**Kick-off: surge protective device for 2000 V solar plants**

Builders of solar plants are moving to 2000 V DC. They need a Type 2 surge protective device for combiner boxes and inverter inputs, with protection elements that can be replaced on site. Plan for 100,000 a year.

**Electrical**
- Continuous voltage 2000 V DC between any two of plus, minus and earth. The plant's fuse sits ahead of the device.
- Surges of 20 kA repeatedly and 40 kA once (8/20 µs), with no more than 7 kV left across the line at 20 kA.
- A worn element takes itself off the line and shows it at the front.
- At least 14 mm of air between plus and minus, and between live parts and earthed metal standing against the device's sides.

**Fit**
- 35 mm rail to IEC 60715, with lips 1 or 1.5 mm thick. It comes off with a 4 mm screwdriver.
- Three modules, 54 mm wide at most. Up to 105 mm long and 70 mm above the rail's face. Under 400 g.
- Panel cover to DIN 43880: whatever stands more than 44 mm above the rail passes a 45 mm opening.
- Plus and minus arrive at one end, earth at the other.
- Copper wire of 6 to 35 mm² stranded or 25 mm² flexible, up to 7.9 mm thick, or fork busbars 12 mm wide with a 6 mm slot, 1.5 to 2 mm thick, alone or with a wire.
- Fitters tighten to 3.5 N·m and lean on the driver with 100 N.

**Use**
- Elements change without tools or disturbed wiring, with the line dead. Release takes 25 N of finger force at most. They fit only one way round.
- −40 to +70 °C, IP20. Plastics that hold live metal are V-0.

Processes and suppliers are open.

**Design reasoning**

## What the surge and the fitter ask

- **Surge heat.** A 40 kA, 8/20 µs impulse carries about (40 kA)² × 14 µs = 22,000 A²s. In 5 mm² of phosphor bronze that gives about 30 K, and in 5 mm² of copper about 5 K. I take 5 mm² as the least section anywhere. From +70 °C the worst strip then reaches about 100 °C.
- **Clamping.** 3.5 N·m on an M5 screw gives about 3.5 / (0.2 × 0.005) = 3.5 kN. That force must run through metal, as nylon would creep away under it.
- **Driver push.** 100 N goes down through each terminal into the housing.
- **Voltage.** Every pair of conductors may see 2000 V, including pole to earth when the other pole has an earth fault.

## Fitting 2000 V into 18 mm slices

A cartridge one module wide is 17.8 mm outside and about 16 mm inside. Everything must share that.

| Choice | Taken | Alternative | Why it loses |
|---|---|---|---|
| Circuit | Three varistors in a Y, two in every path | One varistor between each pair of conductors | A 7 mm disc holds 1140 V. The same margin at 2000 V needs two thicknesses, 14 mm, leaving about 2 mm for electrodes and disconnector |
| Replaceable unit | Three identical cartridges | One 54 mm block | One worn disc would scrap two good ones |
| Opening the circuit | Sprung leaf plus turning shutter | Leaf alone | Between pad and sleeve a 0.5 mm leaf can lift only about 4.3 mm, a short gap for a DC arc |
| Wire clamp | Cage drawn up under a fixed jaw | Screw tip straight on the wire | The turning tip cuts strands, and a busbar beside the wire would need a second screw |
| Rail catch | Sliding latch with a steel spring | Moulded spring arm | Nylon under constant load relaxes at +70 °C |

The disc is 34 mm square and stands on edge above its contacts. The cartridges fill a 44 mm bay, with a 23 mm terminal tower at each end. Plus and minus sit at one end, 36 mm apart. Earth is in the middle of the other. A star bar under the bay joins the cartridges' three other contacts.

## Taking a worn disc off the line

A glass-filled carrier holds the disc behind a 1.2 mm web. The front electrode's 5.5 mm pad reaches through the web, and a bronze bridge is soldered to it with tin-bismuth, which melts at 138 °C. That stays clear of the 100 °C worked out above for the strips, but not of the disc's own heat. At 40 kA it takes about 3 kV × 40 kA × 17 µs = 2 kJ, which warms its 45 g by about 90 K. From +70 °C it reaches about 160 °C, so one such surge would open the link of a sound disc. Before release the link needs a solder that melts between there and the 221 °C of the disc's own joints.

The bridge's foot bars a shutter on a 2.75 mm post. An extension spring pulls the shutter's crank with about 2.7 N at a 6.9 mm lever, or 19 N·mm. When the solder melts, the foot lifts and the shutter turns 55° between pad and bridge, its 30° wedge edge leading. It stops on the carrier's end wall, still under about 1 N. Any arc must now go round the shield's rim, about 13 mm through air. The same moulding carries a red flag under the window.

## One screw for wire and fork

The screw's tip stands on the fixed jaw, and turning it draws up the cage and the wire. The mouth is 8.7 × 8.2 mm. A guard under the cage closes the entry as it rises, so a wire cannot slip in below.

A brass saddle stands over the cage. With a wire alone, the screw head stays 0.75 mm above the saddle. A 1.5 mm fork lifts the tip 0.75 mm off the jaw, so one force clamps fork and wire. The 9.5 mm head is captive under a 7.7 mm well.

## Plugging in and holding the rail

Two 6 × 1 mm blades enter bronze clips. Sprung tongues on the sleeve catch the towers by 0.6 mm. An off-centre key reaches 0.6 mm beyond the blades, so a reversed cartridge stops on the deck.

Fixed hooks reach about 1.5 mm behind the far rail lip. The latch, with a stroke of 2.8 mm, catches the near one under a spring of about 8 N. Wedges take up either lip thickness.

## Pieces at 100,000 a year

Cartridge and terminal pieces run at 300,000, clips and blades at 600,000, so tools pay throughout.

| Pieces | Material | Process | What it asks |
|---|---|---|---|
| Shell, chassis, sleeve | PA6 V0 | Injection moulding with slides | 0.5° draft, thin walls, openings facing a slide |
| Carrier, shutter | PBT-GF30 V0 | Injection moulding | Open along the pull; slides for the blade tunnels |
| Rail latch | Acetal (POM) | Injection moulding | Straight pull |
| Lens | PC | Injection moulding | Parted along its curved top |
| Star bar, terminal strips, saddles | Brass C260, tinned | Stamping | One 1.5 mm gauge; saddle drilled after bending |
| Clips, bridges | Phosphor bronze, tinned | Multi-slide stamping | 1 mm inside radius on 0.5 mm strip |
| Blades, electrodes | Copper ETP, tinned | Stamping | Flat solder faces |
| Cages | Steel DC01, carbonitrided, zinc-plated | Stamping, folding, tapping | Thread through two laps |
| Screws | Steel 23MnB4, class 10.9, zinc-plated | Cold heading, thread rolling | Low head |
| Springs | Stainless steel 304 | Coiling | Hooks on the shutter spring |
| Potting | Cast epoxy | Pouring under vacuum | Carrier lies on its face |

The varistors are bought: 34 × 34 × 7 mm, silvered, 1140 V DC, 40 kA, 45 g.

## Building it without melting the link

1. Fit latch and spring to the chassis.
2. Weld clips to the star bar and strips. Add cages, solder on the saddles, and turn in the screws.
3. Lay star bar and terminals on their pegs and snap on the shell. Its hoods hold the strips down.
4. Press the blades into the carrier. Solder the electrodes to the disc, fit this stack on a sealing ring of silicone, solder its tab to one blade, and pot it.
5. Fit the shutter, then solder the bridge to its blade. The tin-bismuth joint comes last. Hook on the spring once it is cool.
6. Glue the lens into the sleeve, snap the sleeve over the carrier, and plug in.

## Check against the brief

| Target | Verdict |
|---|---|
| 100,000 a year | Processes suit it; tooling not costed |
| 2000 V continuous | Met by the discs' rating: 2 × 1140 = 2280 V. Creepage over the plastics is still to be worked out |
| 20 and 40 kA; 7 kV left | To be tested; discs are rated 40 kA, and about 6 kV is estimated. **Missed** by the sum at 40 kA from +70 °C, where the disc's heat melts the link until its solder is changed |
| Worn element disconnects and shows | To be tested, above all the breaking of a DC arc |
| 14 mm, plus to minus | Met in the base: 24 mm between forks; past the star bar, two gaps of 7.8 mm. To be tested inside the cartridges |
| 14 mm to earthed metal at the sides | **Missed**: about 8 mm from an outer blade, round its shroud; about 6 mm from a saddle, out through the fork slot; 3 mm from a bare fork; about 9 mm from a tab soldered to an outer blade, out through the slits round the sleeve's tongue; about 13 mm from a cage, over the chassis wall and out at a snap window |
| Rail, 1 and 1.5 mm lips; 4 mm screwdriver | Met: 1.65 mm slot; 4.4 mm wide pocket in the latch |
| Width 54 mm | Not shown: 54.0 mm as drawn leaves nothing for moulding tolerance or nylon's swelling. Shell and side panels must be narrower |
| Length 105 mm | Met: 91.7 mm, or 94.5 mm with the latch drawn |
| 70 mm above the rail | Met: 61.3 mm |
| Under 400 g | Met: 360 g |
| 45 mm panel opening | Not shown: 44.8 mm over the grips and the cap above them, only 0.2 mm to spare for the same tolerance and swelling. Both must come in |
| Line and earth at opposite ends | Met |
| Wires and forks | Wire sizes met: 7.9 mm enters the 8.7 × 8.2 mm mouth. A 2 mm fork has 0.1 mm to spare under the head, which tolerances can use up, so the head needs more lift. **Missed** by the sum: the saddle's roof, which spans 9 mm under a clamped fork, sees about 600 MPa even if the load spreads evenly, and hard C260 yields near 450 MPa. It must be thicker |
| 3.5 N·m | **Missed** by the sum: the cage's 1.5 mm floor, over its 8.7 mm span, sees 3.5 kN × 8.7 mm / 12 / 3 mm³ = 850 MPa under an even load, twice what DC01 bears, and a thin hard case doesn't make that up. Floor and doubled roof need thicker or stronger steel. To be tested: the cage's corners press the shaft walls with about 3.5 / 0.008 = 440 N, and a 2 mm fork above the thickest wire leaves only about 2 mm of thread engaged |
| 100 N push | Not shown: about 22 MPa on the posts under the saddle if they take half the push, twice that if all. Moist nylon yields near 45 MPa, and lower when hot, so the posts must be wider |
| Change without tools, at 25 N | No tools: met. Force to be tested; about 17 N estimated |
| One way round | Met by the key |
| −40 to +70 °C | To be tested |
| IP20 | **Missed** at the screw wells: a finger's 4 mm radius tip enters 2.9 mm, the head lies at least 4 mm down, and the 1.1 mm between them is too little at 2000 V. **Missed** too at the wire entry under a fork clamped alone: it stands open about 9.5 mm wide, and the finger touches the cage. Before release insulating plugs, still to be modelled, must close each well and each empty entry, and a voltage test with the finger in place must prove it. To be tested at entries with a wire in, and at the fork slots |
| V-0 round live metal | Met by the PA6 V0 and PBT-GF30 V0 pieces; the potting epoxy is still to be tested |

The side gap is the price of three full cartridges in 54 mm. Before release four things, still to be modelled within the 54 and 105 mm, must stretch every path listed above to 14 mm of air: ribs that interlock deck with sleeves and shell with chassis, side walls run out past the plus and minus end, insulation on each fork up to its saddle, and covers over the soldered tabs beside the tongues. Until then earthed metal must stay 11 mm from the sides of any sample. Spacing inside a cartridge is also tighter than in the base, so it relies on potting, walls and a type test.

design.py (build123d, millimetres) builds the pieces and their assembly, and ends with product, the parts list, where each made piece names the folder of its shop programs. Its other words: bodies: what moves as one, the first standing still; joins: how the copies of a body hold; joints: a tree, each at 0 in the pose drawn; after: joints that move first; holds_by: the pair that keeps a setting, or hand, or load; stops: copies that meet at the end of a range; followers: pushed along until they touch; springs: their two ends; order: each copy with the way it comes from, and how far; show: about six seconds of the product at work; comes_out: pulls right out; bends: pressed aside as the other moves; limbs: a latch, tab or flap that bends as part of its piece; yearly: how many are made in a year; spec: the ratings, loads, sizes and flows of such a product; tools: tool points with their payload. Part 1 of 2:

FILE: design.py
"""Plug-in surge protective device for 2000 V DC: three varistor cartridges in a Y on a DIN rail base."""
from math import cos, radians, sin, tan

from build123d import *


DRAFT, PLAY, SLIP, WALL = 0.5, 0.1, 0.25, 1.4  # play of guided faces, slip of pieces that go over each other
SUB, ASIDE = Mode.SUBTRACT, Mode.PRIVATE

# Shell
PITCH = 18
POLES = (-PITCH, 0, PITCH)
TERMINALS = ((-PITCH, 0), (0, 180), (PITCH, 0))  # plus, earth, minus: pole and turn
SIDE, END = 1.5 * PITCH, 45
TOWER_Z, EAVE_Z, RIDGE_Y, ROOF = 48.6, 45, 38.7, 2.3
BAY_Y, BAY_Z, BAY_WALL, BLEND_R, CORNER_R = 22, 20.4, 2.1, 1.5, 0.4
DECK_Z = BAY_Z - WALL
GROOVE_W, GROOVE_Z, GUIDE_W = 2.2, 46.4, 2.6
SHAFT_X = (PITCH - GUIDE_W) / 2 - WALL  # walls that take the screws' torque from the cages
HOOD_X, HOOD_T, LEAD_IN = 4.4, 1.2, 0.6  # walls round the clips, and the chamfer of the deck's holes
SCREW_Y, WELL_D, RELIEF_D, RELIEF_W, RELIEF, RELIEF_BEVEL = 34.7, 7.7, 10.6, 7.4, 0.8, 0.5
ENTRY, FORK_SLOT, FUNNEL = (11, 12, 21.8), (14.7, 5, 39.8), 25  # width, height, middle; lead-in angle
SKIRT_Z, PANEL_Z = 5, 14.2
FLUTES, FLUTE_Z, FLUTE_PITCH, FLUTE_W, FLUTE_H = 3, 8.3, 2, 0.5, 0.4
SKIRT_NOTCH = [(11.5, SKIRT_Z), (25.4, SKIRT_Z), (24.2, 6.4), (12.7, 6.4)]
SNAP_Y, SIDE_SNAP, END_SNAP, BARB = 33.2, (5.2, 5.2, 8.2), (4, 8.5, 10.9), 1  # windows: width, sill, lintel

# Chassis, with a foot for rails TH35-7.5 and TH35-15 (IEC 60715)
RAIL_Y, RAIL_Z, LIP_SLOT, REACH, HOOK_X = 17.75, 5.5, 1.65, 1.75, (15, 22)
HOOK_Z, HOOK_WEDGE = RAIL_Z - LIP_SLOT, (0.45, 1)
FOOT = [(-END, 3.6), (-42.8, 0), (-19.6, 0), (-RAIL_Y, 4), (-RAIL_Y, RAIL_Z),
        (RAIL_Y, RAIL_Z), (RAIL_Y + PLAY, 0), (44, 1.6), (END, 3)]
TRAY_X, TRAY_Y, TRAY_GAP, FLOOR_Z, APRON_Z, RUNNER_X = 25.4, 43.4, 0.35, 7, 3.3, 11.2
CELL_X, CELL_Y, POST_X, PEG_D, PEG_HOLE, PEG_Y = 6.15, 11.3, 4.8, 2, 2.4, 14.7
STAR_PEGS = [(-PITCH / 2, 0), (PITCH / 2, 0)]

# Rail latch
LATCH_X, LATCH_Z, LATCH_STROKE = 5.4, 1.6, 2.8
NOSE_X, NOSE_TIP, NOSE_Z, NOSE_LAND, NOSE_WEDGE = 4.1, -15.2, 0.6, 1, 1.2
HEAD_X, HEAD_Y, HEAD_FRONT, HEAD_BULGE, HEAD_Z, KNOB_Y = 6, -41.5, -44.4, 2.3, 4.5, -45.5
PRY_W, PRY_Y, PRY_H = 4.4, (-45.7, -43), 2  # a screwdriver 4 x 0.8 goes in aslant, under the shell's edge
LIPS_Y, LIP_L, FIT_PULL, LUG_Z = (-36.8, -22.2), 4, 4.5, 6
COIL_D, COIL_WIRE, COIL_Y, COIL_Z = 3, 0.5, (-36, -20), 3.9

# Terminals and contacts, least sections: strips and star bar 8 mm2, clips 6, blades 5.4, tabs and bridges 5
THREAD, THREAD_PITCH, SCREW_L, SCREW_HEAD, SCREW_EDGE, RECESS = 5, 0.8, 14, (9.5, 2.3), 0.3, (4.8, 1, 1.8)
STRIP_T, STRIP_R, STRIP_W, RISER_Y, HOLD_Y = 1.5, 1.2, 8, 26.3, 22.7
CAGE_L, CAGE_T, CAGE_R, CAGE_GAP, GUARD_W, GUARD_H = 8, 1.5, 0.75, 0.3, 7, 6.5
MOUTH_W, MOUTH_H, MOUTH_Z, TOOTH, TOOTH_H = 8.7, 8.2, 16.4, (3.5, 1.5), 0.3
TAG_W, TAG_HOLE, TAG_SPAN, FORK_GAP = 11.5, 5.5, 9, 2.1
PIT_Y = SCREW_Y - CAGE_L / 2 - CAGE_GAP, SCREW_Y + CAGE_L / 2 + CAGE_GAP
JAW_Y, JAW_Z = SCREW_Y + TAG_SPAN / 2 + STRIP_T, MOUTH_Z + MOUTH_H + STRIP_T
CAGE_Z = MOUTH_Z - TOOTH_H - CAGE_T
CAGE_H = JAW_Z + SLIP + 2 * CAGE_T - CAGE_Z
SCREW_Z, TAG_Z = JAW_Z + SCREW_L, CAGE_Z + CAGE_H + MOUTH_H + CAGE_GAP + STRIP_T
WELL_Z = TAG_Z + FORK_GAP + SCREW_HEAD[1]  # the head lies 5.4 down its well, and 4 when backed right out; a finger enters 2.9
LEAF_T, LEAF_R, CLIP_H, CLIP_LIP, CLIP_LEAN, CLIP_FLARE = 0.5, 1, 6.5, 1.8, 18, 30
BLADE_T, BLADE_W, BLADE_Y, BLADE_Z, SHANK_W, BITE, BITE_Z, BITE_L = 1, 6, 19.2, 11, 5.4, 0.02, 24.5, 2

# Sleeve
SLEEVE_X, SLEEVE_Y, BORE_X, BORE_Y = 8.9, 21.8, 8.1, 21
NOSE_Y, CAP_Z, EDGE_Z, CROWN_Z, CROWN_T = 22.4, 62, 63.6, 66.8, 1.8  # 45 mm nose, DIN 43880
CROWN_R = (NOSE_Y**2 + (CROWN_Z - EDGE_Z) ** 2) / (2 * (CROWN_Z - EDGE_Z))
BEVEL_Z, BEVEL_R, BEVEL = 65, 140, 24
WING_T, WING_Y = 1, (23, 25)
RIBS, RIB_Z, RIB_PITCH, RIB_R = 5, 50.6, 1.65, 0.6
TONGUE_W, TONGUE_Z, SLIT = 8.3, (42.6, 58), 1
NICK_Y, NICK_Z, NICK_W, NICK = 20.5, (57.5, 61.3), 0.6, 0.2
CATCH_W, CATCH_Y, CATCH_Z, PINCH = 5, 22.8, 44.3, 4
LENS_L, LENS_W, LENS_Y, LENS_T, LENS_LEDGE = 9.8, 3.8, 15, 1.1, 0.6

# Inside the cartridge; places are (y, z)
MOV, MOV_T, MOV_R, MOV_Z, POCKET, NEST, NEST_H = 34, 7, 3, 39.3, 35.2, 34.6, 2.5
PLATE, PLATE_T, PLATE_R, VENT_D = 31, 0.5, 2, 2
WEB_X, WEB_T, RIM_X, RIM, FILL_X, SILL_X, TAB_X = 2, 1.2, 7.5, 1.1, -6.8, -6.9, -7.4
FACE_X, BACK_X, POCKET_H = WEB_X + WEB_T, WEB_X - PLATE_T - MOV_T, RIM_X + WEB_X
PAD, PAD_D, TAB_W = (-8, 34), 5.5, 10
TAB_Z, TAB_Y, BACK_TAB_Z = (PAD[1] - TAB_W / 2, PAD[1] + TAB_W / 2), BLADE_Y + (BLADE_T + LEAF_T) / 2, PAD[1] + (NEST - MOV) / 2
SHROUD_T, SHROUD_Z = 1.1, 17.4  # 8.3 from a blade to the outside, 16.5 to the next pole's
SHROUD = BLADE_W + 2 * SHROUD_T, BLADE_T + 2 * SHROUD_T
EAR_W, EAR_Y, EAR_Z, KEY, KEY_AT, KEY_L = 4, 21.6, (23.5, 25.7), (2.4, 4), (2.2, 7), 10
JOGGLE, JOGGLE_Y, WEDGE, TOE = 1.5, -5.1, 30, 3
PIVOT, PIVOT_D, TRIP = (3, 45), 3, 55
SHUTTER_T, SHIELD_R, SHIELD_Y, FLAG_R, FLAG_W, FLAG_ANGLES = 1, 23.1, 15, 19.5, 9, (102, 121)
SHELF_R, SHOULDER_Y = FLAG_R - SHUTTER_T - 0.4, -7.6
CRANK_R, CRANK_ANGLE, ANCHOR, PIN_D = 7, 205, (-9.5, 61.3), 1.8
SPRING_D, SPRING_WIRE, SPRING_X = 3, 0.35, 6


def polar(r, angle):
    return Vector(r * cos(radians(angle)), r * sin(radians(angle)))


def both(half):
    return -half, half


def mirrored(half):
    return half + [(-u, v) for u, v in half[::-1]]


# Middle lines of the bent strips
STRIP_LINE = [(CELL_Y + 0.5, FLOOR_Z + STRIP_T / 2), (RISER_Y, FLOOR_Z + STRIP_T / 2),
              (RISER_Y, JAW_Z - STRIP_T / 2), (JAW_Y, JAW_Z - STRIP_T / 2)]
leg = (TAG_SPAN + STRIP_T) / 2
TAG_LINE = mirrored([(-leg, 0), (-leg, TAG_Z - JAW_Z - STRIP_T / 2)])
cheek, lap = (MOUTH_W + CAGE_T) / 2, MOUTH_W / 2 - CAGE_R
CAGE_LINE = [(lap, CAGE_H - 1.5 * CAGE_T - PLAY / 2), (-cheek, CAGE_H - 1.5 * CAGE_T - PLAY / 2), (-cheek, CAGE_T / 2),
             (cheek, CAGE_T / 2), (cheek, CAGE_H - CAGE_T / 2), (-lap, CAGE_H - CAGE_T / 2)]
guard_y = (CAGE_L + CAGE_T) / 2 + CAGE_R
GUARD_LINE = [(0, CAGE_T / 2), (guard_y, CAGE_T / 2), (guard_y, -GUARD_H)]
waist = BLADE_T / 2 + LEAF_T + LEAF_R - (LEAF_R + LEAF_T / 2) * (
    cos(radians(CLIP_FLARE - CLIP_LEAN) / 2) / cos(radians(CLIP_FLARE + CLIP_LEAN) / 2))
flare = polar(CLIP_LIP, 90 - CLIP_FLARE)
leaf = [(waist + CLIP_H * tan(radians(CLIP_LEAN)), 0), (waist, CLIP_H), (waist + flare.X, CLIP_H + flare.Y)]
CLIP_LINE = mirrored(leaf[::-1])[::-1]
foot_x, heel_y = FACE_X + LEAF_T / 2, JOGGLE_Y - LEAF_T / 2 * tan(radians(WEDGE / 2))
BRIDGE_LINE = [(foot_x, PAD[0] - TOE), (foot_x, heel_y), (foot_x + JOGGLE, heel_y + JOGGLE / tan(radians(WEDGE))),
               (foot_x + JOGGLE, TAB_Y), (-SHANK_W / 2, TAB_Y)]
back_x, step_y = BACK_X - PLATE_T / 2, -PLATE / 2 - 0.4
BACK_LINE = [(back_x, PLATE / 2), (back_x, step_y), (TAB_X, step_y + TAB_X - back_x), (TAB_X, -TAB_Y), (SHANK_W / 2, -TAB_Y)]

# The shutter spring runs from the carrier's anchor pin to the shutter's crank pin
crank = Vector(PIVOT) + polar(CRANK_R, CRANK_ANGLE)
pins = Vector(SPRING_X, *ANCHOR), Vector(SPRING_X, crank.X, crank.Y)
SPRING_WAY = (pins[1] - pins[0]).normalized()
EYE = (PIN_D + SPRING_WIRE) / 2
HOOKS = pins[0] - SPRING_WAY * EYE, pins[1] + SPRING_WAY * EYE
SPRING_L = (HOOKS[1] - HOOKS[0]).length

BAYS = [Pos(x, 0, 0) for x in POLES]
CELLS = [Pos(x, 0, 0) * Rot(0, 0, turn) for x, turn in TERMINALS]
STAR_CELLS = [cell * Rot(0, 0, 180) for cell in CELLS]
ENDS = [Rot(0, 0, 0), Rot(0, 0, 180)]


def block(x, y, z, mode=Mode.ADD):
    """A box between two sizes on each axis."""
    with Locations(tuple(sum(span) / 2 for span in (x, y, z))):
        Box(*(abs(b - a) for a, b in (x, y, z)), mode=mode)


def patch(u, v, mode=Mode.ADD):
    """A rectangle between two sizes on each axis of the sketch."""
    with Locations((sum(u) / 2, sum(v) / 2)):
        Rectangle(abs(u[1] - u[0]), abs(v[1] - v[0]), mode=mode)


def prism(plane, points, span):
    """An outline, extruded between two distances from its plane."""
    with BuildPart() as part:
        with BuildSketch(plane.offset(span[0])):
            Polygon(*points, align=None)
        extrude(amount=span[1] - span[0], dir=plane.z_dir)
    return part.part


def drafted(plane, outline, depth, taper=DRAFT):
    """A sketch, extruded from a plane so that it narrows; a negative depth goes behind the plane."""
    with BuildPart() as part:
        extrude(outline.sketch_local, abs(depth), taper=taper)
    return plane * (part.part if depth > 0 else part.part.mirror(Plane.XY))


def bent(plane, line, thickness, radius, width):
    """A strip that is bent along its middle line."""
    with BuildPart() as part:
        with BuildLine(plane) as path:
            FilletPolyline(*line, radius=radius + thickness / 2)
        with BuildSketch(Plane(path.wire() @ 0, x_dir=plane.z_dir, z_dir=path.wire() % 0)):
            Rectangle(width, thickness)
        sweep(path=path.wire())
    return part.part


def barb(plane, wall, window):
    """A ramp on a wall of the chassis, which catches on the sill of a window."""
    width, sill, lintel = window[0], window[1] + 2 * PLAY, window[2]
    return prism(plane, [(wall, sill), (wall + BARB, sill), (wall + BARB, sill + 0.6), (wall, lintel)], both(width / 2 - 0.2))


def roof_line(drop):
    """The towers' outline, lowered by drop."""
    return [(BAY_Y, TOWER_Z - drop), (RIDGE_Y, TOWER_Z - drop), (END, EAVE_Z - drop)]


def shell_room():
    """The inside of the shell."""
    keel = prism(Plane.XZ, [(0, GROOVE_Z - 2 * WALL), *mirrored([(GROOVE_W / 2 + WALL, TOWER_Z)])], both(END))
    with BuildPart() as room:
        with BuildSketch(Plane.XY.offset(DECK_Z)), Locations(*CELLS, *STAR_CELLS):  # a shaft at each pole
            patch(both(SHAFT_X), (BAY_Y + BAY_WALL, TRAY_Y))
        extrude(amount=TOWER_Z - DECK_Z, taper=DRAFT)
        with BuildSketch(Plane.XY.offset(DECK_Z)):  # cored wider where it holds no terminal
            with Locations(*STAR_CELLS):
                patch(both(PITCH / 2), (WING_Y[1] + WALL, TRAY_Y))
            patch(both(TRAY_X), both(END), Mode.INTERSECT)
        extrude(amount=TOWER_Z - DECK_Z, taper=DRAFT)
        add(prism(Plane.YZ, mirrored([*roof_line(ROOF), (END, 0)]), both(SIDE)), mode=Mode.INTERSECT)
        with GridLocations(PITCH, 0, 2, 1):
            add(keel, mode=SUB)
        with BuildSketch():
            patch(both(TRAY_X + TRAY_GAP), both(TRAY_Y + TRAY_GAP))
        extrude(amount=DECK_Z, taper=DRAFT)
        with BuildSketch():  # the ends stop short of the sides
            patch(both(TRAY_X + TRAY_GAP), both(END + SLIP))
        extrude(amount=SKIRT_Z, taper=DRAFT)
        with Locations(*CELLS), Locations((0, SCREW_Y, (WELL_Z + TOWER_Z) / 2)):  # collars keep the screws captive
            Cone(WELL_D / 2 + WALL - PLAY, WELL_D / 2 + WALL, TOWER_Z - WELL_Z, mode=SUB)
        # Hoods hold the strips and the star bar down, and screen the clips from the chassis' seams
        with BuildSketch(mode=ASIDE) as hood:
            patch(both(HOOD_X + HOOD_T), (CELL_Y + TRAY_GAP, HOLD_Y + HOOD_T))
            patch(both(HOOD_X), (CELL_Y + TRAY_GAP + HOOD_T, HOLD_Y), SUB)
        with Locations(*CELLS, *STAR_CELLS):
            add(drafted(Plane.XY.offset(DECK_Z), hood, FLOOR_Z + STRIP_T + PLAY - DECK_Z), mode=SUB)
    return room.part


def terminal_openings():
    """Screw well with its relief, wire entry, and slot for a fork busbar 12 wide."""
    with BuildPart() as part:
        for y, z in [(SCREW_Y, TOWER_Z), *roof_line(0)[1:]]:
            with BuildSketch(Plane.XZ.offset(-y)):
                Polygon(*mirrored([(RELIEF_W / 2 - RELIEF_BEVEL, z - RELIEF), (RELIEF_W / 2, z)]), align=None)
        loft(ruled=True)
        with Locations((0, SCREW_Y, TOWER_Z - RELIEF / 2)):
            Cone(RELIEF_D / 2 - RELIEF_BEVEL, RELIEF_D / 2, RELIEF)
        with BuildSketch(mode=ASIDE) as well, Locations((0, SCREW_Y)):
            Circle(WELL_D / 2)
        add(drafted(Plane.XY.offset(TOWER_Z), well, WELL_Z - TOWER_Z, 2 * DRAFT))
        with BuildSketch(mode=ASIDE) as mouths:
            for width, height, z in (ENTRY, FORK_SLOT):
                with Locations((0, z)):
                    Rectangle(width, height)
        add(drafted(Plane.XZ.offset(-END), mouths, 2, FUNNEL))
    return part.part


def catch_grooves():
    """Grooves along both towers, from one side to the middle."""
    with BuildSketch() as outline:
        patch((BLADE_Y, CATCH_Y + 0.4), (TONGUE_Z[0] - 0.7, CATCH_Z + 0.5))
        mirror(about=Plane.YZ)
    return drafted(Plane.YZ.offset(SIDE), outline, -SIDE)


def deck_hole(size):
    """A hole with a lead-in for a cartridge's shroud or key."""
    with BuildPart() as part:
        with BuildSketch(Plane.XY.offset(DECK_Z)):
            Rectangle(*(side + 2 * SLIP for side in size))
        extrude(amount=WALL)
        with BuildSketch(mode=ASIDE) as mouth:
            Rectangle(*(side + 2 * (SLIP + LEAD_IN) for side in size))
        add(drafted(Plane.XY.offset(BAY_Z), mouth, -LEAD_IN, 45))
    return part.part


def make_shell():
    lean = (TOWER_Z - BAY_Z) * tan(radians(DRAFT))
    tower = [(END, EAVE_Z), (RIDGE_Y, TOWER_Z), (BAY_Y + lean, TOWER_Z), (BAY_Y, BAY_Z)]
    groove = prism(Plane.XZ, [(0, GROOVE_Z), (GROOVE_W / 2, TOWER_Z), (-GROOVE_W / 2, TOWER_Z)], both(END))
    with BuildPart() as guide:
        add(prism(Plane.YZ, mirrored([(WING_Y[0] + SLIP, BAY_Z), (WING_Y[1] + SLIP, TOWER_Z)]), both(GUIDE_W)))
        add(prism(Plane.XZ, mirrored([(GUIDE_W / 2, BAY_Z), (GUIDE_W / 2 + lean, TOWER_Z)]), both(END)), mode=Mode.INTERSECT)
    openings, catches, socket, key_hole = terminal_openings(), catch_grooves(), deck_hole(SHROUD), deck_hole(KEY)
    with BuildPart() as part:
        with BuildSketch(Plane.YZ) as side:
            Polygon(*FOOT, *mirrored(tower), align=None)
            fillet(side.vertices().group_by(Axis.Y)[-1].filter_by_position(Axis.X, *both(SIDE)), BLEND_R)
        extrude(amount=SIDE, both=True)
        fillet([e for e in part.edges().filter_by(Axis.Z) if abs(e.center().Y) > RIDGE_Y], CORNER_R)
        add(shell_room(), mode=SUB)
        with BuildSketch(*[Plane.YZ.offset(x) for x in both(SIDE)]), Locations((0, PANEL_Z / 2)):  # openings for the ribbed panels
            RectangleRounded(2 * RAIL_Y, PANEL_Z, BLEND_R)
        extrude(amount=SIDE - TRAY_X, both=True, mode=SUB)
        with GridLocations(PITCH, 0, 4, 1):  # creepage grooves, and slots that guide the sleeves' wings
            add(groove, mode=SUB)
            add(guide.part, mode=SUB)
        with Locations(*CELLS):
            add(openings, mode=SUB)
        # Skirt notch and snap windows
        add(prism(Plane.XZ, SKIRT_NOTCH, (TRAY_Y, END)), mode=SUB)
        with Locations(*ENDS):
            block(both(END_SNAP[0] / 2), (TRAY_Y, END), END_SNAP[1:], SUB)
        with GridLocations(0, 2 * SNAP_Y, 1, 2):
            block(both(SIDE), both(SIDE_SNAP[0] / 2), SIDE_SNAP[1:], SUB)
        # Sockets, grooves for the sleeves' catches and key holes
        with Locations(*CELLS, *STAR_CELLS), Locations((0, BLADE_Y)):
            add(socket, mode=SUB)
        with Locations(*ENDS):
            add(catches, mode=SUB)
        with Locations(*BAYS), Locations(KEY_AT):
            add(key_hole, mode=SUB)
    return part.part


def terminal_cell():
    """Walls round a terminal strip, the pit and stop for its cage, and rests for its jaw."""
    rest_y = RISER_Y + STRIP_T / 2 + STRIP_R
    stop_y = rest_y + 1.1
    with BuildPart() as part:
        with BuildSketch(Plane.XY.offset(FLOOR_Z)):
            patch(both(CELL_X + 1.2), (CELL_Y - WALL, TRAY_Y - PLAY))
        extrude(amount=DECK_Z - FLOOR_Z, taper=DRAFT)
        with BuildSketch(mode=ASIDE) as pits:
            patch(both(CELL_X), (CELL_Y, rest_y))
            patch(both(CELL_X), PIT_Y)
            patch(both(POST_X), (stop_y, END))
        add(drafted(Plane.XY.offset(DECK_Z), pits, FLOOR_Z - DECK_Z), mode=SUB)
        with BuildSketch(Plane.XY.offset(FLOOR_Z)):
            patch(both(WALL / 2), (stop_y - 0.5, PIT_Y[1] - 1))
        extrude(amount=CAGE_Z - FLOOR_Z, taper=DRAFT)
        # The screwdriver's push goes into the wire's stop under the jaw and two posts under the tag's front leg
        with BuildSketch(Plane.XY.offset(DECK_Z)):
            patch(both(POST_X), (rest_y, stop_y))
        extrude(amount=JAW_Z - STRIP_T - DECK_Z, taper=DRAFT)
        with BuildSketch(Plane.XY.offset(DECK_Z)):
            with GridLocations(POST_X + CELL_X, 0, 2, 1):
                patch(both((CELL_X - POST_X) / 2 - PLAY), (PIT_Y[1] + PLAY, TRAY_Y - SLIP))
        extrude(amount=JAW_Z - DECK_Z, taper=DRAFT)
    return part.part


def make_chassis():
    inner_x, inner_y, slot_x = TRAY_X - WALL, TRAY_Y - WALL, LATCH_X + 0.15
    hook = [(RAIL_Y + 1, HOOK_Z), (RAIL_Y + PLAY, HOOK_Z + HOOK_WEDGE[1]), (RAIL_Y - HOOK_WEDGE[0], HOOK_Z),
            (RAIL_Y - REACH, HOOK_Z - SLIP), (RAIL_Y - REACH, 1.5), (RAIL_Y - 0.5, 0), (RAIL_Y + PLAY, 0)]
    side_barb, end_barb, cell = barb(Plane.XZ, TRAY_X, SIDE_SNAP), barb(Plane.YZ, TRAY_Y, END_SNAP), terminal_cell()
    with BuildPart() as part:
        add(prism(Plane.YZ, [*FOOT, (END, SKIRT_Z), (TRAY_Y, SKIRT_Z), (TRAY_Y, DECK_Z),
                             (-TRAY_Y, DECK_Z), (-TRAY_Y, SKIRT_Z), (-END, SKIRT_Z)], both(TRAY_X)))
        add(prism(Plane.XZ, SKIRT_NOTCH, (TRAY_Y, END)))
        with Locations(*ENDS):  # ribbed side panels and barbs
            block((TRAY_X, SIDE), both(RAIL_Y - 2 * PLAY), (RAIL_Z, PANEL_Z - 2 * PLAY))
        fillet(part.edges().filter_by(Axis.X).filter_by_position(Axis.Z, PANEL_Z - 1, PANEL_Z), BLEND_R)
        with Locations(*ENDS):
            with Locations(*[(SIDE, 0, FLUTE_Z + i * FLUTE_PITCH) for i in range(FLUTES)]):
                Box(2 * FLUTE_H, 2 * RAIL_Y, FLUTE_W, mode=SUB)
            add(end_barb)
            with GridLocations(0, 2 * SNAP_Y, 1, 2):
                add(side_barb)
        # Tray, barrier between plus and minus, and pegs
        with BuildSketch(mode=ASIDE) as tray:
            Rectangle(2 * inner_x + 0.4, 2 * inner_y + 0.4)
            patch(both(0.6), (RISER_Y + 3, END), SUB)
        add(drafted(Plane.XY.offset(DECK_Z), tray, FLOOR_Z - DECK_Z), mode=SUB)
        with Locations(*CELLS):
            add(cell)
            block(both(POST_X), (inner_y, END), (MOUTH_Z - SLIP, DECK_Z), SUB)  # the wire's way in
        with BuildSketch(Plane.XY.offset(FLOOR_Z)), Locations(*STAR_PEGS, *[c * Pos(0, PEG_Y) for c in CELLS]):
            Circle(PEG_D / 2)
        extrude(amount=2)
        # Cored feet, and the latch's channel between two runners
        with BuildSketch():
            patch((RUNNER_X, inner_x + 0.2), (-inner_y, -RAIL_Y - 3))
            patch((HEAD_X + 1.5, RUNNER_X - WALL), (-inner_y, -RAIL_Y - 3))
            patch((WALL / 2, inner_x), (RAIL_Y + WALL, inner_y))
            mirror(about=Plane.YZ)
            patch(both(slot_x + 0.05), (-END - 1, 1 - RAIL_Y))
        extrude(amount=RAIL_Z, taper=DRAFT, mode=SUB)
        for s in both(1):
            add(prism(Plane.XZ, [(s * (RUNNER_X - PLAY), 0), (s * (inner_x + 0.3), 0), (s * (inner_x + 0.2), APRON_Z),
                                 (s * RUNNER_X, APRON_Z)], (inner_y - 0.5, END)), mode=SUB)
            add(prism(Plane.YZ, hook, sorted(s * x for x in HOOK_X)))
        with BuildSketch():
            patch(both(HEAD_X + 0.3), (-END - 1, HEAD_Y + 0.05))
        extrude(amount=RAIL_Z, taper=DRAFT, mode=SUB)
        block(both(2.3), (-END, HEAD_Y + 2.5), (RAIL_Z, LUG_Z + 0.2), SUB)
        for y in LIPS_Y:  # lips carry the latch; a window over each lets the mould form it
            with Locations((0, y)), Locations(*ENDS):
                block((NOSE_X + 0.2, slot_x), both(LIP_L / 2 + PLAY), (RAIL_Z, FLOOR_Z), SUB)
                block((NOSE_X + 0.2, HEAD_X), both(LIP_L / 2), (0, LATCH_Z - PLAY))
        block(both(COIL_D / 2), (COIL_Y[0] - 2, COIL_Y[0]), (RAIL_Z - 2.6, RAIL_Z))  # spring seat
    return part.part


def make_latch():
    """On a rail its wedge bears on the lip before the stop, so that the spring clamps the rail against floor and hooks."""
    top, root, wedge_y = RAIL_Z - 0.2, COIL_Y[1] + WALL, NOSE_TIP - NOSE_LAND
    lug_y = LATCH_STROKE - TRAY_Y - TRAY_GAP + PLAY / 2
    nose = [(COIL_Y[1], LATCH_Z), (root, NOSE_Z), (-RAIL_Y, NOSE_Z), (NOSE_TIP, HOOK_Z - 0.5), (NOSE_TIP, HOOK_Z),
            (wedge_y, HOOK_Z), (wedge_y - NOSE_WEDGE, HOOK_Z + NOSE_WEDGE), (COIL_Y[1], HOOK_Z + NOSE_WEDGE)]
    with BuildPart() as part:
        with BuildSketch(Plane.XY.offset(LATCH_Z)) as head:  # with a slot for a screwdriver
            with BuildLine():
                Polyline((HEAD_X, HEAD_FRONT), (HEAD_X, HEAD_Y), (-HEAD_X, HEAD_Y), (-HEAD_X, HEAD_FRONT))
                ThreePointArc((-HEAD_X, HEAD_FRONT), (0, HEAD_FRONT - HEAD_BULGE), (HEAD_X, HEAD_FRONT))
            make_face()
            fillet(head.vertices().group_by(Axis.Y)[0], 1)
        extrude(amount=HEAD_Z - LATCH_Z, taper=DRAFT)
        block(both(PRY_W / 2), PRY_Y, (HEAD_Z - PRY_H, HEAD_Z), SUB)
        with Locations((0, KNOB_Y, LATCH_Z / 2)):
            Cylinder(1, LATCH_Z)
        fillet(part.edges().sort_by(Axis.Z)[0], 0.6)
        with BuildSketch(Plane.XY.offset(LATCH_Z)):  # plate; its notches pass the lips before the shell is on
            patch(both(LATCH_X), (HEAD_Y - 1, root))
            with Locations(*[(x, y + FIT_PULL) for x in both(LATCH_X) for y in LIPS_Y]):
                Rectangle(2 * (LATCH_X - NOSE_X), LIP_L + 0.4, mode=SUB)
        extrude(amount=HEAD_Z - LATCH_Z)
        add(prism(Plane.YZ, nose, both(NOSE_X)))
        block(both(COIL_D / 2), (root, NOSE_TIP), (0, top), SUB)  # parts the nose into two prongs
        block(both(COIL_D / 2 + WALL), (lug_y, root), (LATCH_Z, top))  # spring trough
        block(both(COIL_D / 2 + 0.2), (COIL_Y[0] - 2.5, COIL_Y[1]), (COIL_Z - COIL_D / 2, top), SUB)
        block(both(2), (lug_y, HEAD_Y + 2.3), (top, LUG_Z))  # stops against the shell
    return part.part


def tube(outer, wire, length):
    with BuildPart() as part:
        with BuildSketch():
            Circle(outer / 2)
            Circle(outer / 2 - wire, mode=SUB)
        extrude(amount=length)
    return part.part


def make_latch_spring():
    return tube(COIL_D, COIL_WIRE, COIL_Y[1] - COIL_Y[0])


def make_shutter_spring():
    with BuildPart() as part:
        add(tube(SPRING_D, SPRING_WIRE, SPRING_L))
        with Locations(Plane.XZ), Locations((0, EYE), (0, SPRING_L - EYE)):  # the eyes of its hooks
            Hole(PIN_D / 2)
    return part.part


def make_cage():
    """Lift cage for 6 to 35 mm2 stranded or 25 mm2 flexible, folded from strip and tapped through both laps of its roof.
    Its guard shuts the entry under it as it rises."""
    with BuildPart() as part:
        add(bent(Plane.XZ, CAGE_LINE, CAGE_T, CAGE_R, CAGE_L))
        add(bent(Plane.YZ, GUARD_LINE, CAGE_T, CAGE_R, GUARD_W))
        for z, mode in ((CAGE_T, Mode.ADD), (0, SUB)):
            with BuildSketch(Plane.XY.offset(z)):
                Rectangle(*(side + 2 * TOOTH_H for side in TOOTH))
            extrude(amount=TOOTH_H, taper=45, mode=mode)
        with Locations((0, 0, CAGE_H)):
            Hole(THREAD / 2, 3 * CAGE_T)
    return part.part


def make_busbar_tag():
    """A saddle on the jaw, over the cage's roof. With a wire alone the screw's tip stands on the jaw. A fork busbar on this
    saddle holds the tip off, so that the head clamps the fork with the force that draws the cage up to the wire."""
    with BuildPart() as part:
        add(bent(Plane.YZ, TAG_LINE, STRIP_T, STRIP_R, TAG_W))
        Hole(TAG_HOLE / 2)
    return part.part


wing_l, wing_w = RECESS[0] / 2, RECESS[1] / 2
CROSS = mirrored([(wing_w, -wing_l), (wing_w, -wing_w), (wing_l, -wing_w), (wing_l, wing_w), (wing_w, wing_w), (wing_w, wing_l)])


def make_screw():
    """M5 with a low head, for a cross driver of size 2."""
    head_d, head_h = SCREW_HEAD
    with BuildPart() as part:
        Cylinder(head_d / 2, head_h, align=(Align.CENTER, Align.CENTER, Align.MIN))
        Cylinder(THREAD / 2, SCREW_L, align=(Align.CENTER, Align.CENTER, Align.MAX))
        rims = part.edges().filter_by(GeomType.CIRCLE).sort_by(Axis.Z)
        chamfer([rims[0], rims[-1]], SCREW_EDGE)
        add(prism(Plane.XY, CROSS, (head_h - RECESS[2], head_h)), mode=SUB)
    return part.part


def make_terminal_strip():
    with BuildPart() as part:
        add(bent(Plane.YZ, STRIP_LINE, STRIP_T, STRIP_R, STRIP_W))
        with Locations((0, PEG_Y, FLOOR_Z)):
            Hole(PEG_HOLE / 2)
    return part.part


arm, arm_y = STRIP_W / 2, HOLD_Y + HOOD_T
star_half = [(PITCH - arm, -arm), (PITCH - arm, -arm_y), (PITCH + arm, -arm_y), (PITCH + arm, arm), (arm, arm), (arm, arm_y)]
STAR_OUTLINE, STAR_R = mirrored(star_half), 1


def make_star_bar():
    with BuildPart() as part:
        with BuildSketch() as flat:
            Polygon(*STAR_OUTLINE, align=None)
            fillet(flat.vertices(), STAR_R)
            with Locations(*STAR_PEGS):
                Circle(PEG_HOLE / 2, mode=SUB)
        extrude(amount=STRIP_T)
    return part.part


def make_clip():
    """Drawn as it sits on the blade; at rest its leaves stand closer."""
    return bent(Plane.YZ, CLIP_LINE, LEAF_T, LEAF_R, BLADE_W)


def crown(depth):
    """All that lies more than depth under the cartridge's curved top."""
    with BuildPart() as part:
        with BuildSketch(Plane.YZ), Locations((0, CROWN_Z - CROWN_R)):
            Circle(CROWN_R - depth)
        extrude(amount=PITCH, both=True)
    return part.part


def window(grow, depth):
    """The oval window's outline, from above the top to depth under it."""
    with BuildPart() as part:
        with BuildSketch(Plane.XY.offset(CAP_Z)), Locations((0, LENS_Y)):
            SlotOverall(LENS_L + grow, LENS_W + grow)
        extrude(amount=CROWN_Z - CAP_Z)
        add(crown(depth), mode=SUB)
    return part.part


def sleeve_room():
    with BuildPart() as part:
        with BuildSketch(Plane.XY.offset(BAY_Z)):
            RectangleRounded(2 * BORE_X, 2 * BORE_Y, 0.5)
        extrude(amount=CROWN_Z - BAY_Z, taper=DRAFT)
        add(crown(CROWN_T), mode=Mode.INTERSECT)
    return part.part


def make_sleeve():
    catch = prism(Plane.YZ, [(SLEEVE_Y, TONGUE_Z[0]), (CATCH_Y, CATCH_Z - 0.3), (CATCH_Y, CATCH_Z), (SLEEVE_Y, CATCH_Z)],
                  both(CATCH_W / 2))
    with BuildPart() as part:
        with BuildSketch(Plane.YZ) as side:
            patch(both(SLEEVE_Y), (BAY_Z, CAP_Z))
            patch(both(NOSE_Y), (CAP_Z, CROWN_Z + 1))
            with Locations((0, CROWN_Z - CROWN_R)):
                Circle(CROWN_R, mode=Mode.INTERSECT)
            fillet(side.vertices().group_by(Axis.Y)[-1], 1)
            with Locations(*[(y, RIB_Z + i * RIB_PITCH) for y in both(SLEEVE_Y) for i in range(RIBS)]):
                Circle(RIB_R)
        extrude(amount=SLEEVE_X, both=True)
        with BuildSketch(Plane.XZ):  # crescent bevels along the top
            Polygon((SLEEVE_X, BEVEL_Z), (SLEEVE_X, BEVEL_Z + 3), (SLEEVE_X - 3 * tan(radians(BEVEL)), BEVEL_Z + 3), align=None)
            mirror(about=Plane.YZ)
        revolve(axis=Axis((0, 0, BEVEL_Z - BEVEL_R), (1, 0, 0)), mode=SUB)
        with BuildSketch(Plane.YZ.offset(-SLEEVE_X), Plane.YZ.offset(SLEEVE_X - WING_T)) as wing:
            Polygon((SLEEVE_Y, BAY_Z), (WING_Y[0], BAY_Z), (WING_Y[1], TOWER_Z), (SLEEVE_Y, TOWER_Z + 0.4), align=None)
            fillet(wing.vertices().sort_by(Axis.X)[-2:], 0.8)
            mirror(about=Plane.YZ)
        extrude(amount=WING_T, dir=(1, 0, 0))
        with Locations(*ENDS):  # tongues; windows for the carrier's ears
            with GridLocations(TONGUE_W + SLIT, 0, 2, 1):
                block(both(SLIT / 2), (BORE_Y - 1, END), (TONGUE_Z[0] - SLIT, TONGUE_Z[1]), SUB)
            block(both(TONGUE_W / 2), (BORE_Y - 1, END), (TONGUE_Z[0] - SLIT, TONGUE_Z[0]), SUB)
            block(both(EAR_W / 2 + 2 * SLIP), (BORE_Y - 1, END), (EAR_Z[0] - 2 * PLAY, EAR_Z[1]), SUB)
            add(catch)
        with GridLocations(2 * SLEEVE_X, 2 * NICK_Y, 2, 2):  # nicks beside the grips
            block(both(NICK), both(NICK_W / 2), NICK_Z, SUB)
        add(window(0, LENS_T), mode=SUB)
        add(window(-2 * LENS_LEDGE, CROWN_T + 1), mode=SUB)
        add(sleeve_room(), mode=SUB)
    return part.part


def make_lens():
    with BuildPart() as part:
        add(window(-2 * PLAY, LENS_T))
        add(crown(0), mode=Mode.INTERSECT)
    return part.part


def pocket():
    """The varistor's room in the carrier; low ribs centre a disc of up to 34.5 and leave 0.6 for resin."""
    mouth = POCKET + 2 * POCKET_H * tan(radians(DRAFT))
    with BuildPart() as part:
        with BuildSketch(mode=ASIDE) as outline, Locations((0, MOV_Z)):
            Rectangle(mouth, mouth)
        add(drafted(Plane.YZ.offset(-RIM_X), outline, POCKET_H))
        with BuildSketch(Plane.YZ.offset(WEB_X)), Locations((0, MOV_Z)):
            with PolarLocations(NEST / 2 + RIM, 4), GridLocations(0, MOV / 2, 1, 2):
                Circle(RIM)
        extrude(amount=-NEST_H, mode=SUB)
    return part.part


def tunnel():
    """A blade's seat in the carrier."""
    with BuildSketch() as mouth, Locations((0, BLADE_Y)):
        Rectangle(BLADE_W + PLAY, BLADE_T + 2 * PLAY)
    return drafted(Plane.XY.offset(SHROUD_Z), mouth, TAB_Z[0] - SHROUD_Z)


def make_carrier():
    """A web with the varistor's pocket behind it and the disconnector in front."""
    edge, floor, top, end = POCKET / 2 + RIM, MOV_Z - POCKET / 2, MOV_Z + POCKET / 2 + RIM, BORE_Y - 2 * PLAY
    back, front = Plane.YZ.offset(WEB_X), Plane.YZ.offset(FACE_X)
    ear = prism(Plane.YZ, [(end - PLAY, EAR_Z[0]), (EAR_Y, EAR_Z[0]), (EAR_Y, EAR_Z[0] + 0.5), (end - PLAY, EAR_Z[1])], both(EAR_W / 2))
    inner = PIVOT[0] + SHIELD_Y + SLIP
    boss = prism(Plane.YZ, [(inner, BAY_Z), (end, BAY_Z), (end - PLAY / 2, TAB_Z[0]), (inner, TAB_Z[0])], both(SHROUD[0] / 2))
    seat = tunnel()
    with BuildPart() as part:
        with BuildSketch(back) as body:  # the window shows its round top until the flag covers it
            with Locations(PIVOT):
                Circle(SHELF_R)
            patch(both(edge), (top, CROWN_Z), Mode.INTERSECT)
            patch(both(edge), (floor, top))
            patch(both(end), (BAY_Z, floor))
        extrude(amount=WEB_T)
        add(drafted(back, body, -POCKET_H))
        add(pocket(), mode=SUB)
        with BuildSketch(mode=ASIDE) as hollow:
            with Locations(PIVOT):
                Circle(SHELF_R - RIM)
                patch(both(SHELF_R / 2), (top - PIVOT[1], SHELF_R), Mode.INTERSECT)
        add(drafted(Plane.YZ.offset(-RIM_X), hollow, POCKET_H), mode=SUB)
        with BuildSketch(back):  # the sleeve's top bears on this shoulder when the cartridge is pushed in
            patch((-edge, SHOULDER_Y), (top, CROWN_Z))
            with Locations((0, CROWN_Z - CROWN_R)):
                Circle(CROWN_R - CROWN_T - PLAY / 2, mode=Mode.INTERSECT)
        extrude(amount=WEB_T)
        with BuildSketch(mode=ASIDE) as posts:  # floor, the end wall that stops the shutter, pivot and spring anchor
            patch(both(end), (BAY_Z, floor))
            patch((-edge, RIM - edge), (floor, CAP_Z))
            with Locations(PIVOT):
                Circle((PIVOT_D - SLIP) / 2)
            with Locations(ANCHOR):
                Circle(PIN_D / 2)
        add(drafted(front, posts, RIM_X - FACE_X))
        with BuildSketch(back), Locations(PAD):
            Circle(PAD_D / 2 + WEB_T + 0.2)
        extrude(amount=WEB_T, taper=30, mode=SUB)
        with Locations(*ENDS):
            block((RIM_X - 1, BORE_X - SLIP), both(POCKET / 2), (BAY_Z + PLAY, floor - PLAY))  # centres it in the sleeve's mouth
            # A blade is pressed up through shroud and tunnel to a ledge, which takes the push of plugging in
            with Locations((0, BLADE_Y)):
                block(both(SHROUD[0] / 2), both(SHROUD[1] / 2), (SHROUD_Z, BAY_Z + PLAY))
            block(both(SHANK_W / 2), (edge - SLIP, BLADE_Y + BLADE_T / 2 - PLAY), (TAB_Z[1], TAB_Z[1] + WEB_T))
            add([boss, ear])
            add(seat, mode=SUB)
        with Locations((0, 0, BACK_TAB_Z)):  # the back electrode's way out, above the resin's level
            block((-RIM_X, SILL_X), (-edge, 1 - POCKET / 2), both(TAB_W / 2 + 2 * SLIP), SUB)
        # The coding key is longer than the blades, so a wrong cartridge never reaches the clips; moulded on
        with BuildSketch(mode=ASIDE) as key, Locations(KEY_AT):
            Rectangle(*KEY)
        add(drafted(Plane.XY.offset(BAY_Z + PLAY), key, -KEY_L - PLAY, 2))
    return part.part


def make_varistor():
    with BuildPart() as part:
        with BuildSketch(Plane.YZ):
            RectangleRounded(MOV, MOV, MOV_R)
        extrude(amount=MOV_T)
    return part.part


def make_front_electrode():
    """Its raised pad reaches through the carrier's web."""
    with BuildPart() as part:
        with BuildSketch(Plane.YZ):
            RectangleRounded(PLATE, PLATE, PLATE_R)
            Circle(VENT_D / 2, mode=SUB)  # lets the flux out
        extrude(amount=PLATE_T)
        for x, mode in ((PLATE_T, Mode.ADD), (0, SUB)):
            with BuildSketch(Plane.YZ.offset(x)), Locations((PAD[0], PAD[1] - MOV_Z)):
                Circle(PAD_D / 2 + WEB_T)
            extrude(amount=WEB_T, taper=45, mode=mode)
    return part.part


def make_back_electrode():
    """Its tab steps up out of the resin, and laps the blade wherever the disc's thickness puts it."""
    with BuildPart() as part:
        with BuildSketch(Plane.YZ.offset(BACK_X)), Locations((0, MOV_Z)):
            RectangleRounded(PLATE, PLATE, PLATE_R)
        extrude(amount=-PLATE_T)
        add(bent(Plane.XY.offset(BACK_TAB_Z), BACK_LINE, PLATE_T, PLATE_T, TAB_W))
    return part.part


def make_potting():
    """Seals the varistor's rim and back."""
    with BuildPart() as part:
        add(pocket())
        block((-RIM_X, FILL_X), both(BORE_Y), (BAY_Z, CAP_Z), SUB)
        with BuildSketch(Plane.YZ.offset(WEB_X)), Locations((0, MOV_Z)):
            RectangleRounded(PLATE, PLATE, PLATE_R)
        extrude(amount=-PLATE_T, mode=SUB)
        add([Pos(BACK_X, 0, MOV_Z) * make_varistor(), make_back_electrode()], mode=SUB)
    return part.part


barbs = [(x, BITE_Z + i * BITE_L) for i in range(2) for x in (SHANK_W / 2, BLADE_W / 2 + BITE)]
BLADE_OUTLINE = mirrored([(BLADE_W / 2 - 1, BLADE_Z), (BLADE_W / 2, BLADE_Z + 1.5), (BLADE_W / 2, BITE_Z - BITE_L), *barbs,
                          (SHANK_W / 2, BITE_Z + 2 * BITE_L), (SHANK_W / 2, TAB_Z[1])])


def make_blade():
    return prism(Plane.XZ, BLADE_OUTLINE, both(BLADE_T / 2))


def make_bridge():
    """A leaf spring, soldered down on the pad; when the solder melts its foot lifts and lets the shutter pass."""
    with BuildPart() as part:
        add(bent(Plane.XY, BRIDGE_LINE, LEAF_T, LEAF_R, TAB_W))
        chamfer(part.edges().filter_by(Axis.X).group_by(Axis.Y)[0], TOE)
    return part.part


def make_shutter():
    """Arc shield with a wedge edge, a wall along its rim, crank pin and red flag, about its pivot.
    Tripped, it leaves 13 of air round its edges between pad and bridge."""
    heel = JOGGLE_Y - PIVOT[0] + PLAY / tan(radians(WEDGE))
    lead = heel + 0.5 / tan(radians(WEDGE))
    sector = [(0, 0), *[tuple(polar(2 * FLAG_R, a))[:2] for a in FLAG_ANGLES]]
    height = RIM_X - FACE_X + PLAY  # the sleeve keeps the hub on its post
    with BuildPart() as part:
        with BuildSketch(Plane.YZ):
            Circle(SHIELD_R)
            patch((lead, SHIELD_Y), (-SHIELD_R, 0), Mode.INTERSECT)
            with Locations(Rot(0, 0, TRIP)):  # this flat meets the carrier's end wall
                patch((-2 * SHIELD_R, -POCKET / 2 - PIVOT[0]), both(SHIELD_R), SUB)
        extrude(amount=height, taper=DRAFT)
        with BuildSketch(mode=ASIDE) as inside:
            Circle(SHIELD_R - SHUTTER_T)
        add(drafted(Plane.YZ.offset(height), inside, SHUTTER_T - height), mode=SUB)
        add(prism(Plane.XY, [(0, heel), (height, heel), (height, heel + height / tan(radians(WEDGE)))], (-SHIELD_R, 0)), mode=SUB)
        with BuildSketch(Plane.YZ):
            Circle(FLAG_R)
            Polygon(*sector[:2], polar(FLAG_R + PLAY, FLAG_ANGLES[1]), (2 - CRANK_R, 0), align=None, mode=Mode.INTERSECT)
            Circle(CRANK_R - 1)
            with Locations(polar(CRANK_R / 2, CRANK_ANGLE)):
                SlotCenterToCenter(CRANK_R, 4, rotation=CRANK_ANGLE)
        extrude(amount=SHUTTER_T)
        with BuildSketch(mode=ASIDE) as flag:
            Circle(FLAG_R)
            Circle(FLAG_R - SHUTTER_T, mode=SUB)
            Polygon(*sector, align=None, mode=Mode.INTERSECT)
        add(drafted(Plane.YZ, flag, -FLAG_W / 2 - FACE_X))
        with BuildSketch(Plane.YZ):
            Circle(PIVOT_D / 2 + 1.1)
            with Locations(polar(CRANK_R, CRANK_ANGLE)):
                Circle(PIN_D / 2)
        extrude(amount=height, taper=DRAFT)
        with Locations(Plane.YZ):
            Hole(PIVOT_D / 2)
    return part.part

if __name__ == "__main__":
    strip, cage, tag, screw, clip = make_terminal_strip(), make_cage(), make_busbar_tag(), make_screw(), make_clip()
    sleeve, lens, carrier, varistor, potting = make_sleeve(), make_lens(), make_carrier(), make_varistor(), make_potting()
    front, back, blade, bridge = make_front_electrode(), make_back_electrode(), make_blade(), make_bridge()
    shutter, spring = make_shutter(), make_shutter_spring()
    assembly = Compound(children=[
        Location() * make_chassis(),  # Chassis-1
        Location() * make_shell(),  # Shell-1
        Location() * make_latch(),  # Rail latch-1
        Location((0, COIL_Y[0], COIL_Z), (-90, 0, 0)) * make_latch_spring(),  # Latch spring-1
        Pos(0, 0, FLOOR_Z) * make_star_bar(),  # Star bar-1
        *[cell * strip for cell in CELLS],  # Terminal strip
        *[cell * Pos(0, SCREW_Y, CAGE_Z) * cage for cell in CELLS],  # Cage
        *[cell * Pos(0, SCREW_Y, JAW_Z) * tag for cell in CELLS],  # Busbar tag
        *[cell * Pos(0, SCREW_Y, SCREW_Z) * screw for cell in CELLS],  # Terminal screw
        *[cell * Pos(0, BLADE_Y, FLOOR_Z + STRIP_T + LEAF_T / 2) * clip for cell in CELLS + STAR_CELLS],  # Socket clip
        *[bay * sleeve for bay in BAYS],  # Sleeve
        *[bay * lens for bay in BAYS],  # Lens
        *[bay * carrier for bay in BAYS],  # Carrier
        *[bay * Pos(BACK_X, 0, MOV_Z) * varistor for bay in BAYS],  # Varistor
        *[bay * Pos(WEB_X - PLATE_T, 0, MOV_Z) * front for bay in BAYS],  # Front electrode
        *[bay * back for bay in BAYS],  # Back electrode
        *[bay * potting for bay in BAYS],  # Potting
        *[bay * end * Pos(0, BLADE_Y, 0) * blade for end in ENDS for bay in BAYS],  # Plug contact
        *[bay * Pos(0, 0, PAD[1]) * bridge for bay in BAYS],  # Bridge
        *[bay * Pos(FACE_X + PLAY, *PIVOT) * shutter for bay in BAYS],  # Shutter
        *[bay * Plane(HOOKS[0], (1, 0, 0), SPRING_WAY).location * Rot(0, 0, 90) * spring for bay in BAYS],  # Shutter spring
    ])


def made(folder, material, finish, **more):
    return {"folder": folder, "material": material, "finish": finish, **more}


def thread(male, start, end):
    return [{"male": male, "d": THREAD, "pitch": THREAD_PITCH, "from": [0, 0, start], "to": [0, 0, end]}]


def each(*pieces, copies=(1, 2, 3)):
    return [f"{piece}-{n}" for piece in pieces for n in copies]


def put(copies, way=(0, 0, 1), travel=30):
    return {"put": copies, "from": way, "travel": travel}


def terminal_steps(n, outward):
    return [{"put": [f"Terminal strip-{n}"]}, put([f"Socket clip-{n}"]), put([f"Cage-{n}"], (0, outward, 0)),
            put([f"Busbar tag-{n}"]), put([f"Terminal screw-{n}"])]


def cartridge_steps(n):
    front, back = (1, 0, 0), (-1, 0, 0)
    return [
        {"group": f"stack {n}", "steps": [{"put": [f"Back electrode-{n}"]}, put([f"Varistor-{n}"], front),
                                          put([f"Front electrode-{n}"], front)]},
        {"group": f"cover {n}", "steps": [{"put": [f"Sleeve-{n}"]}, put([f"Lens-{n}"])]},
        {"group": f"cartridge {n}", "steps": [
            {"put": [f"Carrier-{n}"]}, put(each("Plug contact", copies=[n, n + 3]), (0, 0, -1)), put([f"@stack {n}"], back),
            {"put": [f"Potting-{n}"], "in_place": "poured"}, put([f"Shutter-{n}"], front), put([f"Bridge-{n}"], front),
            put([f"Shutter spring-{n}"], front), put([f"@cover {n}"], travel=50)]}]


ARMS = [(n, x, -1 if turn else 1) for n, (x, turn) in enumerate(TERMINALS, 1)]  # number, pole, terminal's end
TONGUES = {"near": -1, "far": 1}

product = {
    "name": "Plug-in DC surge protective device, 2000 V, Type 2",
    "yearly": 100000,
    "pieces": {
        "Chassis": made("chassis", "PA6 V0", "#c9cbcd plastic"),
        "Shell": made("shell", "PA6 V0", "#58595b plastic"),
        "Rail latch": made("latch", "acetal (POM)", "#d8231c plastic"),
        "Latch spring": made("latch_spring", "stainless steel 304", "stainless steel"),
        "Star bar": made("star_bar", "brass C260", "tin"),
        "Terminal strip": made("terminal_strip", "brass C260", "tin"),
        "Cage": made("cage", "steel DC01", "zinc steel", threads=thread(False, CAGE_H, CAGE_H - 2 * CAGE_T)),
        "Busbar tag": made("busbar_tag", "brass C260", "tin"),
        "Terminal screw": made("screw", "bolt steel 23MnB4", "zinc steel", threads=thread(True, -THREAD_PITCH, -SCREW_L)),
        "Socket clip": made("clip", "phosphor bronze", "tin", flexible=True),
        "Sleeve": made("sleeve", "PA6 V0", "#f3eae2 plastic"),
        "Lens": made("lens", "PC", "clear"),
        "Carrier": made("carrier", "PBT-GF30 V0", "#6b625e plastic"),
        "Varistor": {"bought": "zinc oxide varistor disc 34 x 34 x 7, silvered, 1400 V at 1 mA, 1140 V DC, 40 kA, 0.1 W",
                     "material": "ceramic ZnO varistor", "finish": "ceramic ZnO varistor", "grams": 45},
        "Front electrode": made("front_electrode", "copper ETP", "tin"),
        "Back electrode": made("back_electrode", "copper ETP", "tin"),
        "Potting": made("potting", "cast epoxy", "white plastic"),
        "Plug contact": made("blade", "copper ETP", "tin"),
        "Bridge": made("bridge", "phosphor bronze", "tin", flexible=True),
        "Shutter": made("shutter", "PBT-GF30 V0", "#d8231c plastic"),
        "Shutter spring": made("shutter_spring", "stainless steel 304", "stainless steel"),
    },
    "bodies": {
        "base": ["Chassis-1", "Shell-1"],
        "latch": ["Rail latch-1"],
        **{f"screw {n}": [f"Terminal screw-{n}"] for n, x, end in ARMS},
        **{f"cage {n}": [f"Cage-{n}"] for n, x, end in ARMS},
        **{f"cartridge {n}": each("Sleeve", "Lens", "Carrier", "Varistor", "Front electrode", "Back electrode", "Potting",
                                  "Bridge", "Shutter spring", copies=[n]) + each("Plug contact", copies=[n, n + 3])
           for n, x, end in ARMS},
        **{f"shutter {n}": [f"Shutter-{n}"] for n, x, end in ARMS},
    },
    "joins": [["Shell-1", "Chassis-1", "snap"]] + [join for n, x, end in ARMS for join in (
        [f"Socket clip-{n}", f"Terminal strip-{n}", "weld"],  # laser welds
        [f"Socket clip-{n + 3}", "Star bar-1", "weld"],
        [f"Busbar tag-{n}", f"Terminal strip-{n}", "solder"],  # its tinned feet are reflowed; the screw only presses them on
        [f"Plug contact-{n}", f"Carrier-{n}", "press"],
        [f"Plug contact-{n + 3}", f"Carrier-{n}", "press"],
        [f"Back electrode-{n}", f"Varistor-{n}", "solder"],  # tin-silver, 221 C
        [f"Front electrode-{n}", f"Varistor-{n}", "solder"],
        [f"Back electrode-{n}", f"Plug contact-{n + 3}", "solder"],
        [f"Bridge-{n}", f"Plug contact-{n}", "solder"],  # its root stands on the tunnel, and so takes the pull of unplugging
        [f"Front electrode-{n}", f"Carrier-{n}", "glue"],  # a ring of silicone round the pad seals the pocket before the pour
        [f"Bridge-{n}", f"Front electrode-{n}", "solder"],  # the thermal link, tin-bismuth: it lets go at 138 C
        [f"Potting-{n}", f"Carrier-{n}", "glue"],
        [f"Potting-{n}", f"Varistor-{n}", "glue"],
        [f"Lens-{n}", f"Sleeve-{n}", "glue"],  # on its ledge, light-cured acrylic
        [f"Sleeve-{n}", f"Carrier-{n}", "snap"])],
    "limbs": [{"name": f"{side} tongue {n}", "of": f"Sleeve-{n}", "range": [0, PINCH],
               "box": [[-(TONGUE_W + SLIT) / 2, s * SLEEVE_Y - 2, TONGUE_Z[0] - 1], [(TONGUE_W + SLIT) / 2, s * SLEEVE_Y + 2, TONGUE_Z[1]]],
               "at": [x, s * (SLEEVE_Y + BORE_Y) / 2, TONGUE_Z[1]], "axis": [-s, 0, 0]}
              for n, x, end in ARMS for side, s in TONGUES.items()],
    "joints": [{"name": "latch", "type": "slide", "on": "base", "moves": "latch", "at": [0, HEAD_Y, COIL_Z],
                "axis": [0, -1, 0], "range": [0, LATCH_STROKE]}] + [joint for n, x, end in ARMS for joint in (
        {"name": f"clamp {n}", "type": "slide", "on": "base", "moves": f"cage {n}", "at": [x, end * SCREW_Y, JAW_Z],
         "axis": [0, 0, 1], "range": [0, MOUTH_H]},
        # Turned in, the screw draws the cage up; backed out, it rises to let a fork in under its head
        {"name": f"screw {n}", "type": "screw", "on": f"cage {n}", "moves": f"screw {n}", "at": [x, end * SCREW_Y, SCREW_Z],
         "axis": [0, 0, -1], "pitch": THREAD_PITCH, "range": [360 * way / THREAD_PITCH for way in (SCREW_Z - TAG_Z - FORK_GAP, MOUTH_H)]},
        # Plugged in, catches and clips hold a cartridge; only out of the clips is it in the fitter's hand
        {"name": f"pull {n}", "type": "slide", "on": "base", "moves": f"cartridge {n}", "at": [x, 0, BAY_Z], "axis": [0, 0, 1],
         "range": [0, TOWER_Z - BLADE_Z + 3], "comes_out": True,
         "holds_by": "hand", "after": {f"{side} tongue {n}": PINCH for side in TONGUES}},
        # The soldered bridge bars the shutter until the varistor's heat melts the link; it trips once, for good
        {"name": f"trip {n}", "type": "hinge", "on": f"cartridge {n}", "moves": f"shutter {n}", "at": [x + FACE_X, *PIVOT],
         "axis": [-1, 0, 0], "range": [0, TRIP], "holds_by": [f"Bridge-{n}", f"Shutter-{n}"]})],
    "followers": [{"joint": f"clamp {n}", "between": [f"Terminal screw-{n}", f"Terminal strip-{n}"], "toward": -1} for n, x, end in ARMS],
    "stops": [{"joint": "latch", "at": 0, "between": ["Rail latch-1", "Chassis-1"]},
              {"joint": "latch", "at": LATCH_STROKE, "between": ["Rail latch-1", "Shell-1"]}] + [stop for n, x, end in ARMS for stop in (
        {"joint": f"clamp {n}", "at": 0, "between": [f"Cage-{n}", "Chassis-1"]},
        {"joint": f"clamp {n}", "at": MOUTH_H, "between": [f"Cage-{n}", f"Terminal strip-{n}"]},
        {"joint": f"pull {n}", "at": 0, "between": [f"Sleeve-{n}", "Shell-1"]},
        {"joint": f"trip {n}", "at": TRIP, "between": [f"Shutter-{n}", f"Carrier-{n}"]})],
    # Once the link has melted the bridge lifts by its own spring, and the shutter's wedge only helps it
    "bends": [[f"Bridge-{n}", f"Shutter-{n}"] for n, x, end in ARMS],
    "springs": [{"copy": "Latch spring-1", "from": ["base", [0, COIL_Y[0], COIL_Z]], "to": ["latch", [0, COIL_Y[1], COIL_Z]]}] + [
        {"copy": f"Shutter spring-{n}", "from": [f"cartridge {n}", HOOKS[0] + (x, 0, 0)], "to": [f"shutter {n}", HOOKS[1] + (x, 0, 0)]}
        for n, x, end in ARMS],
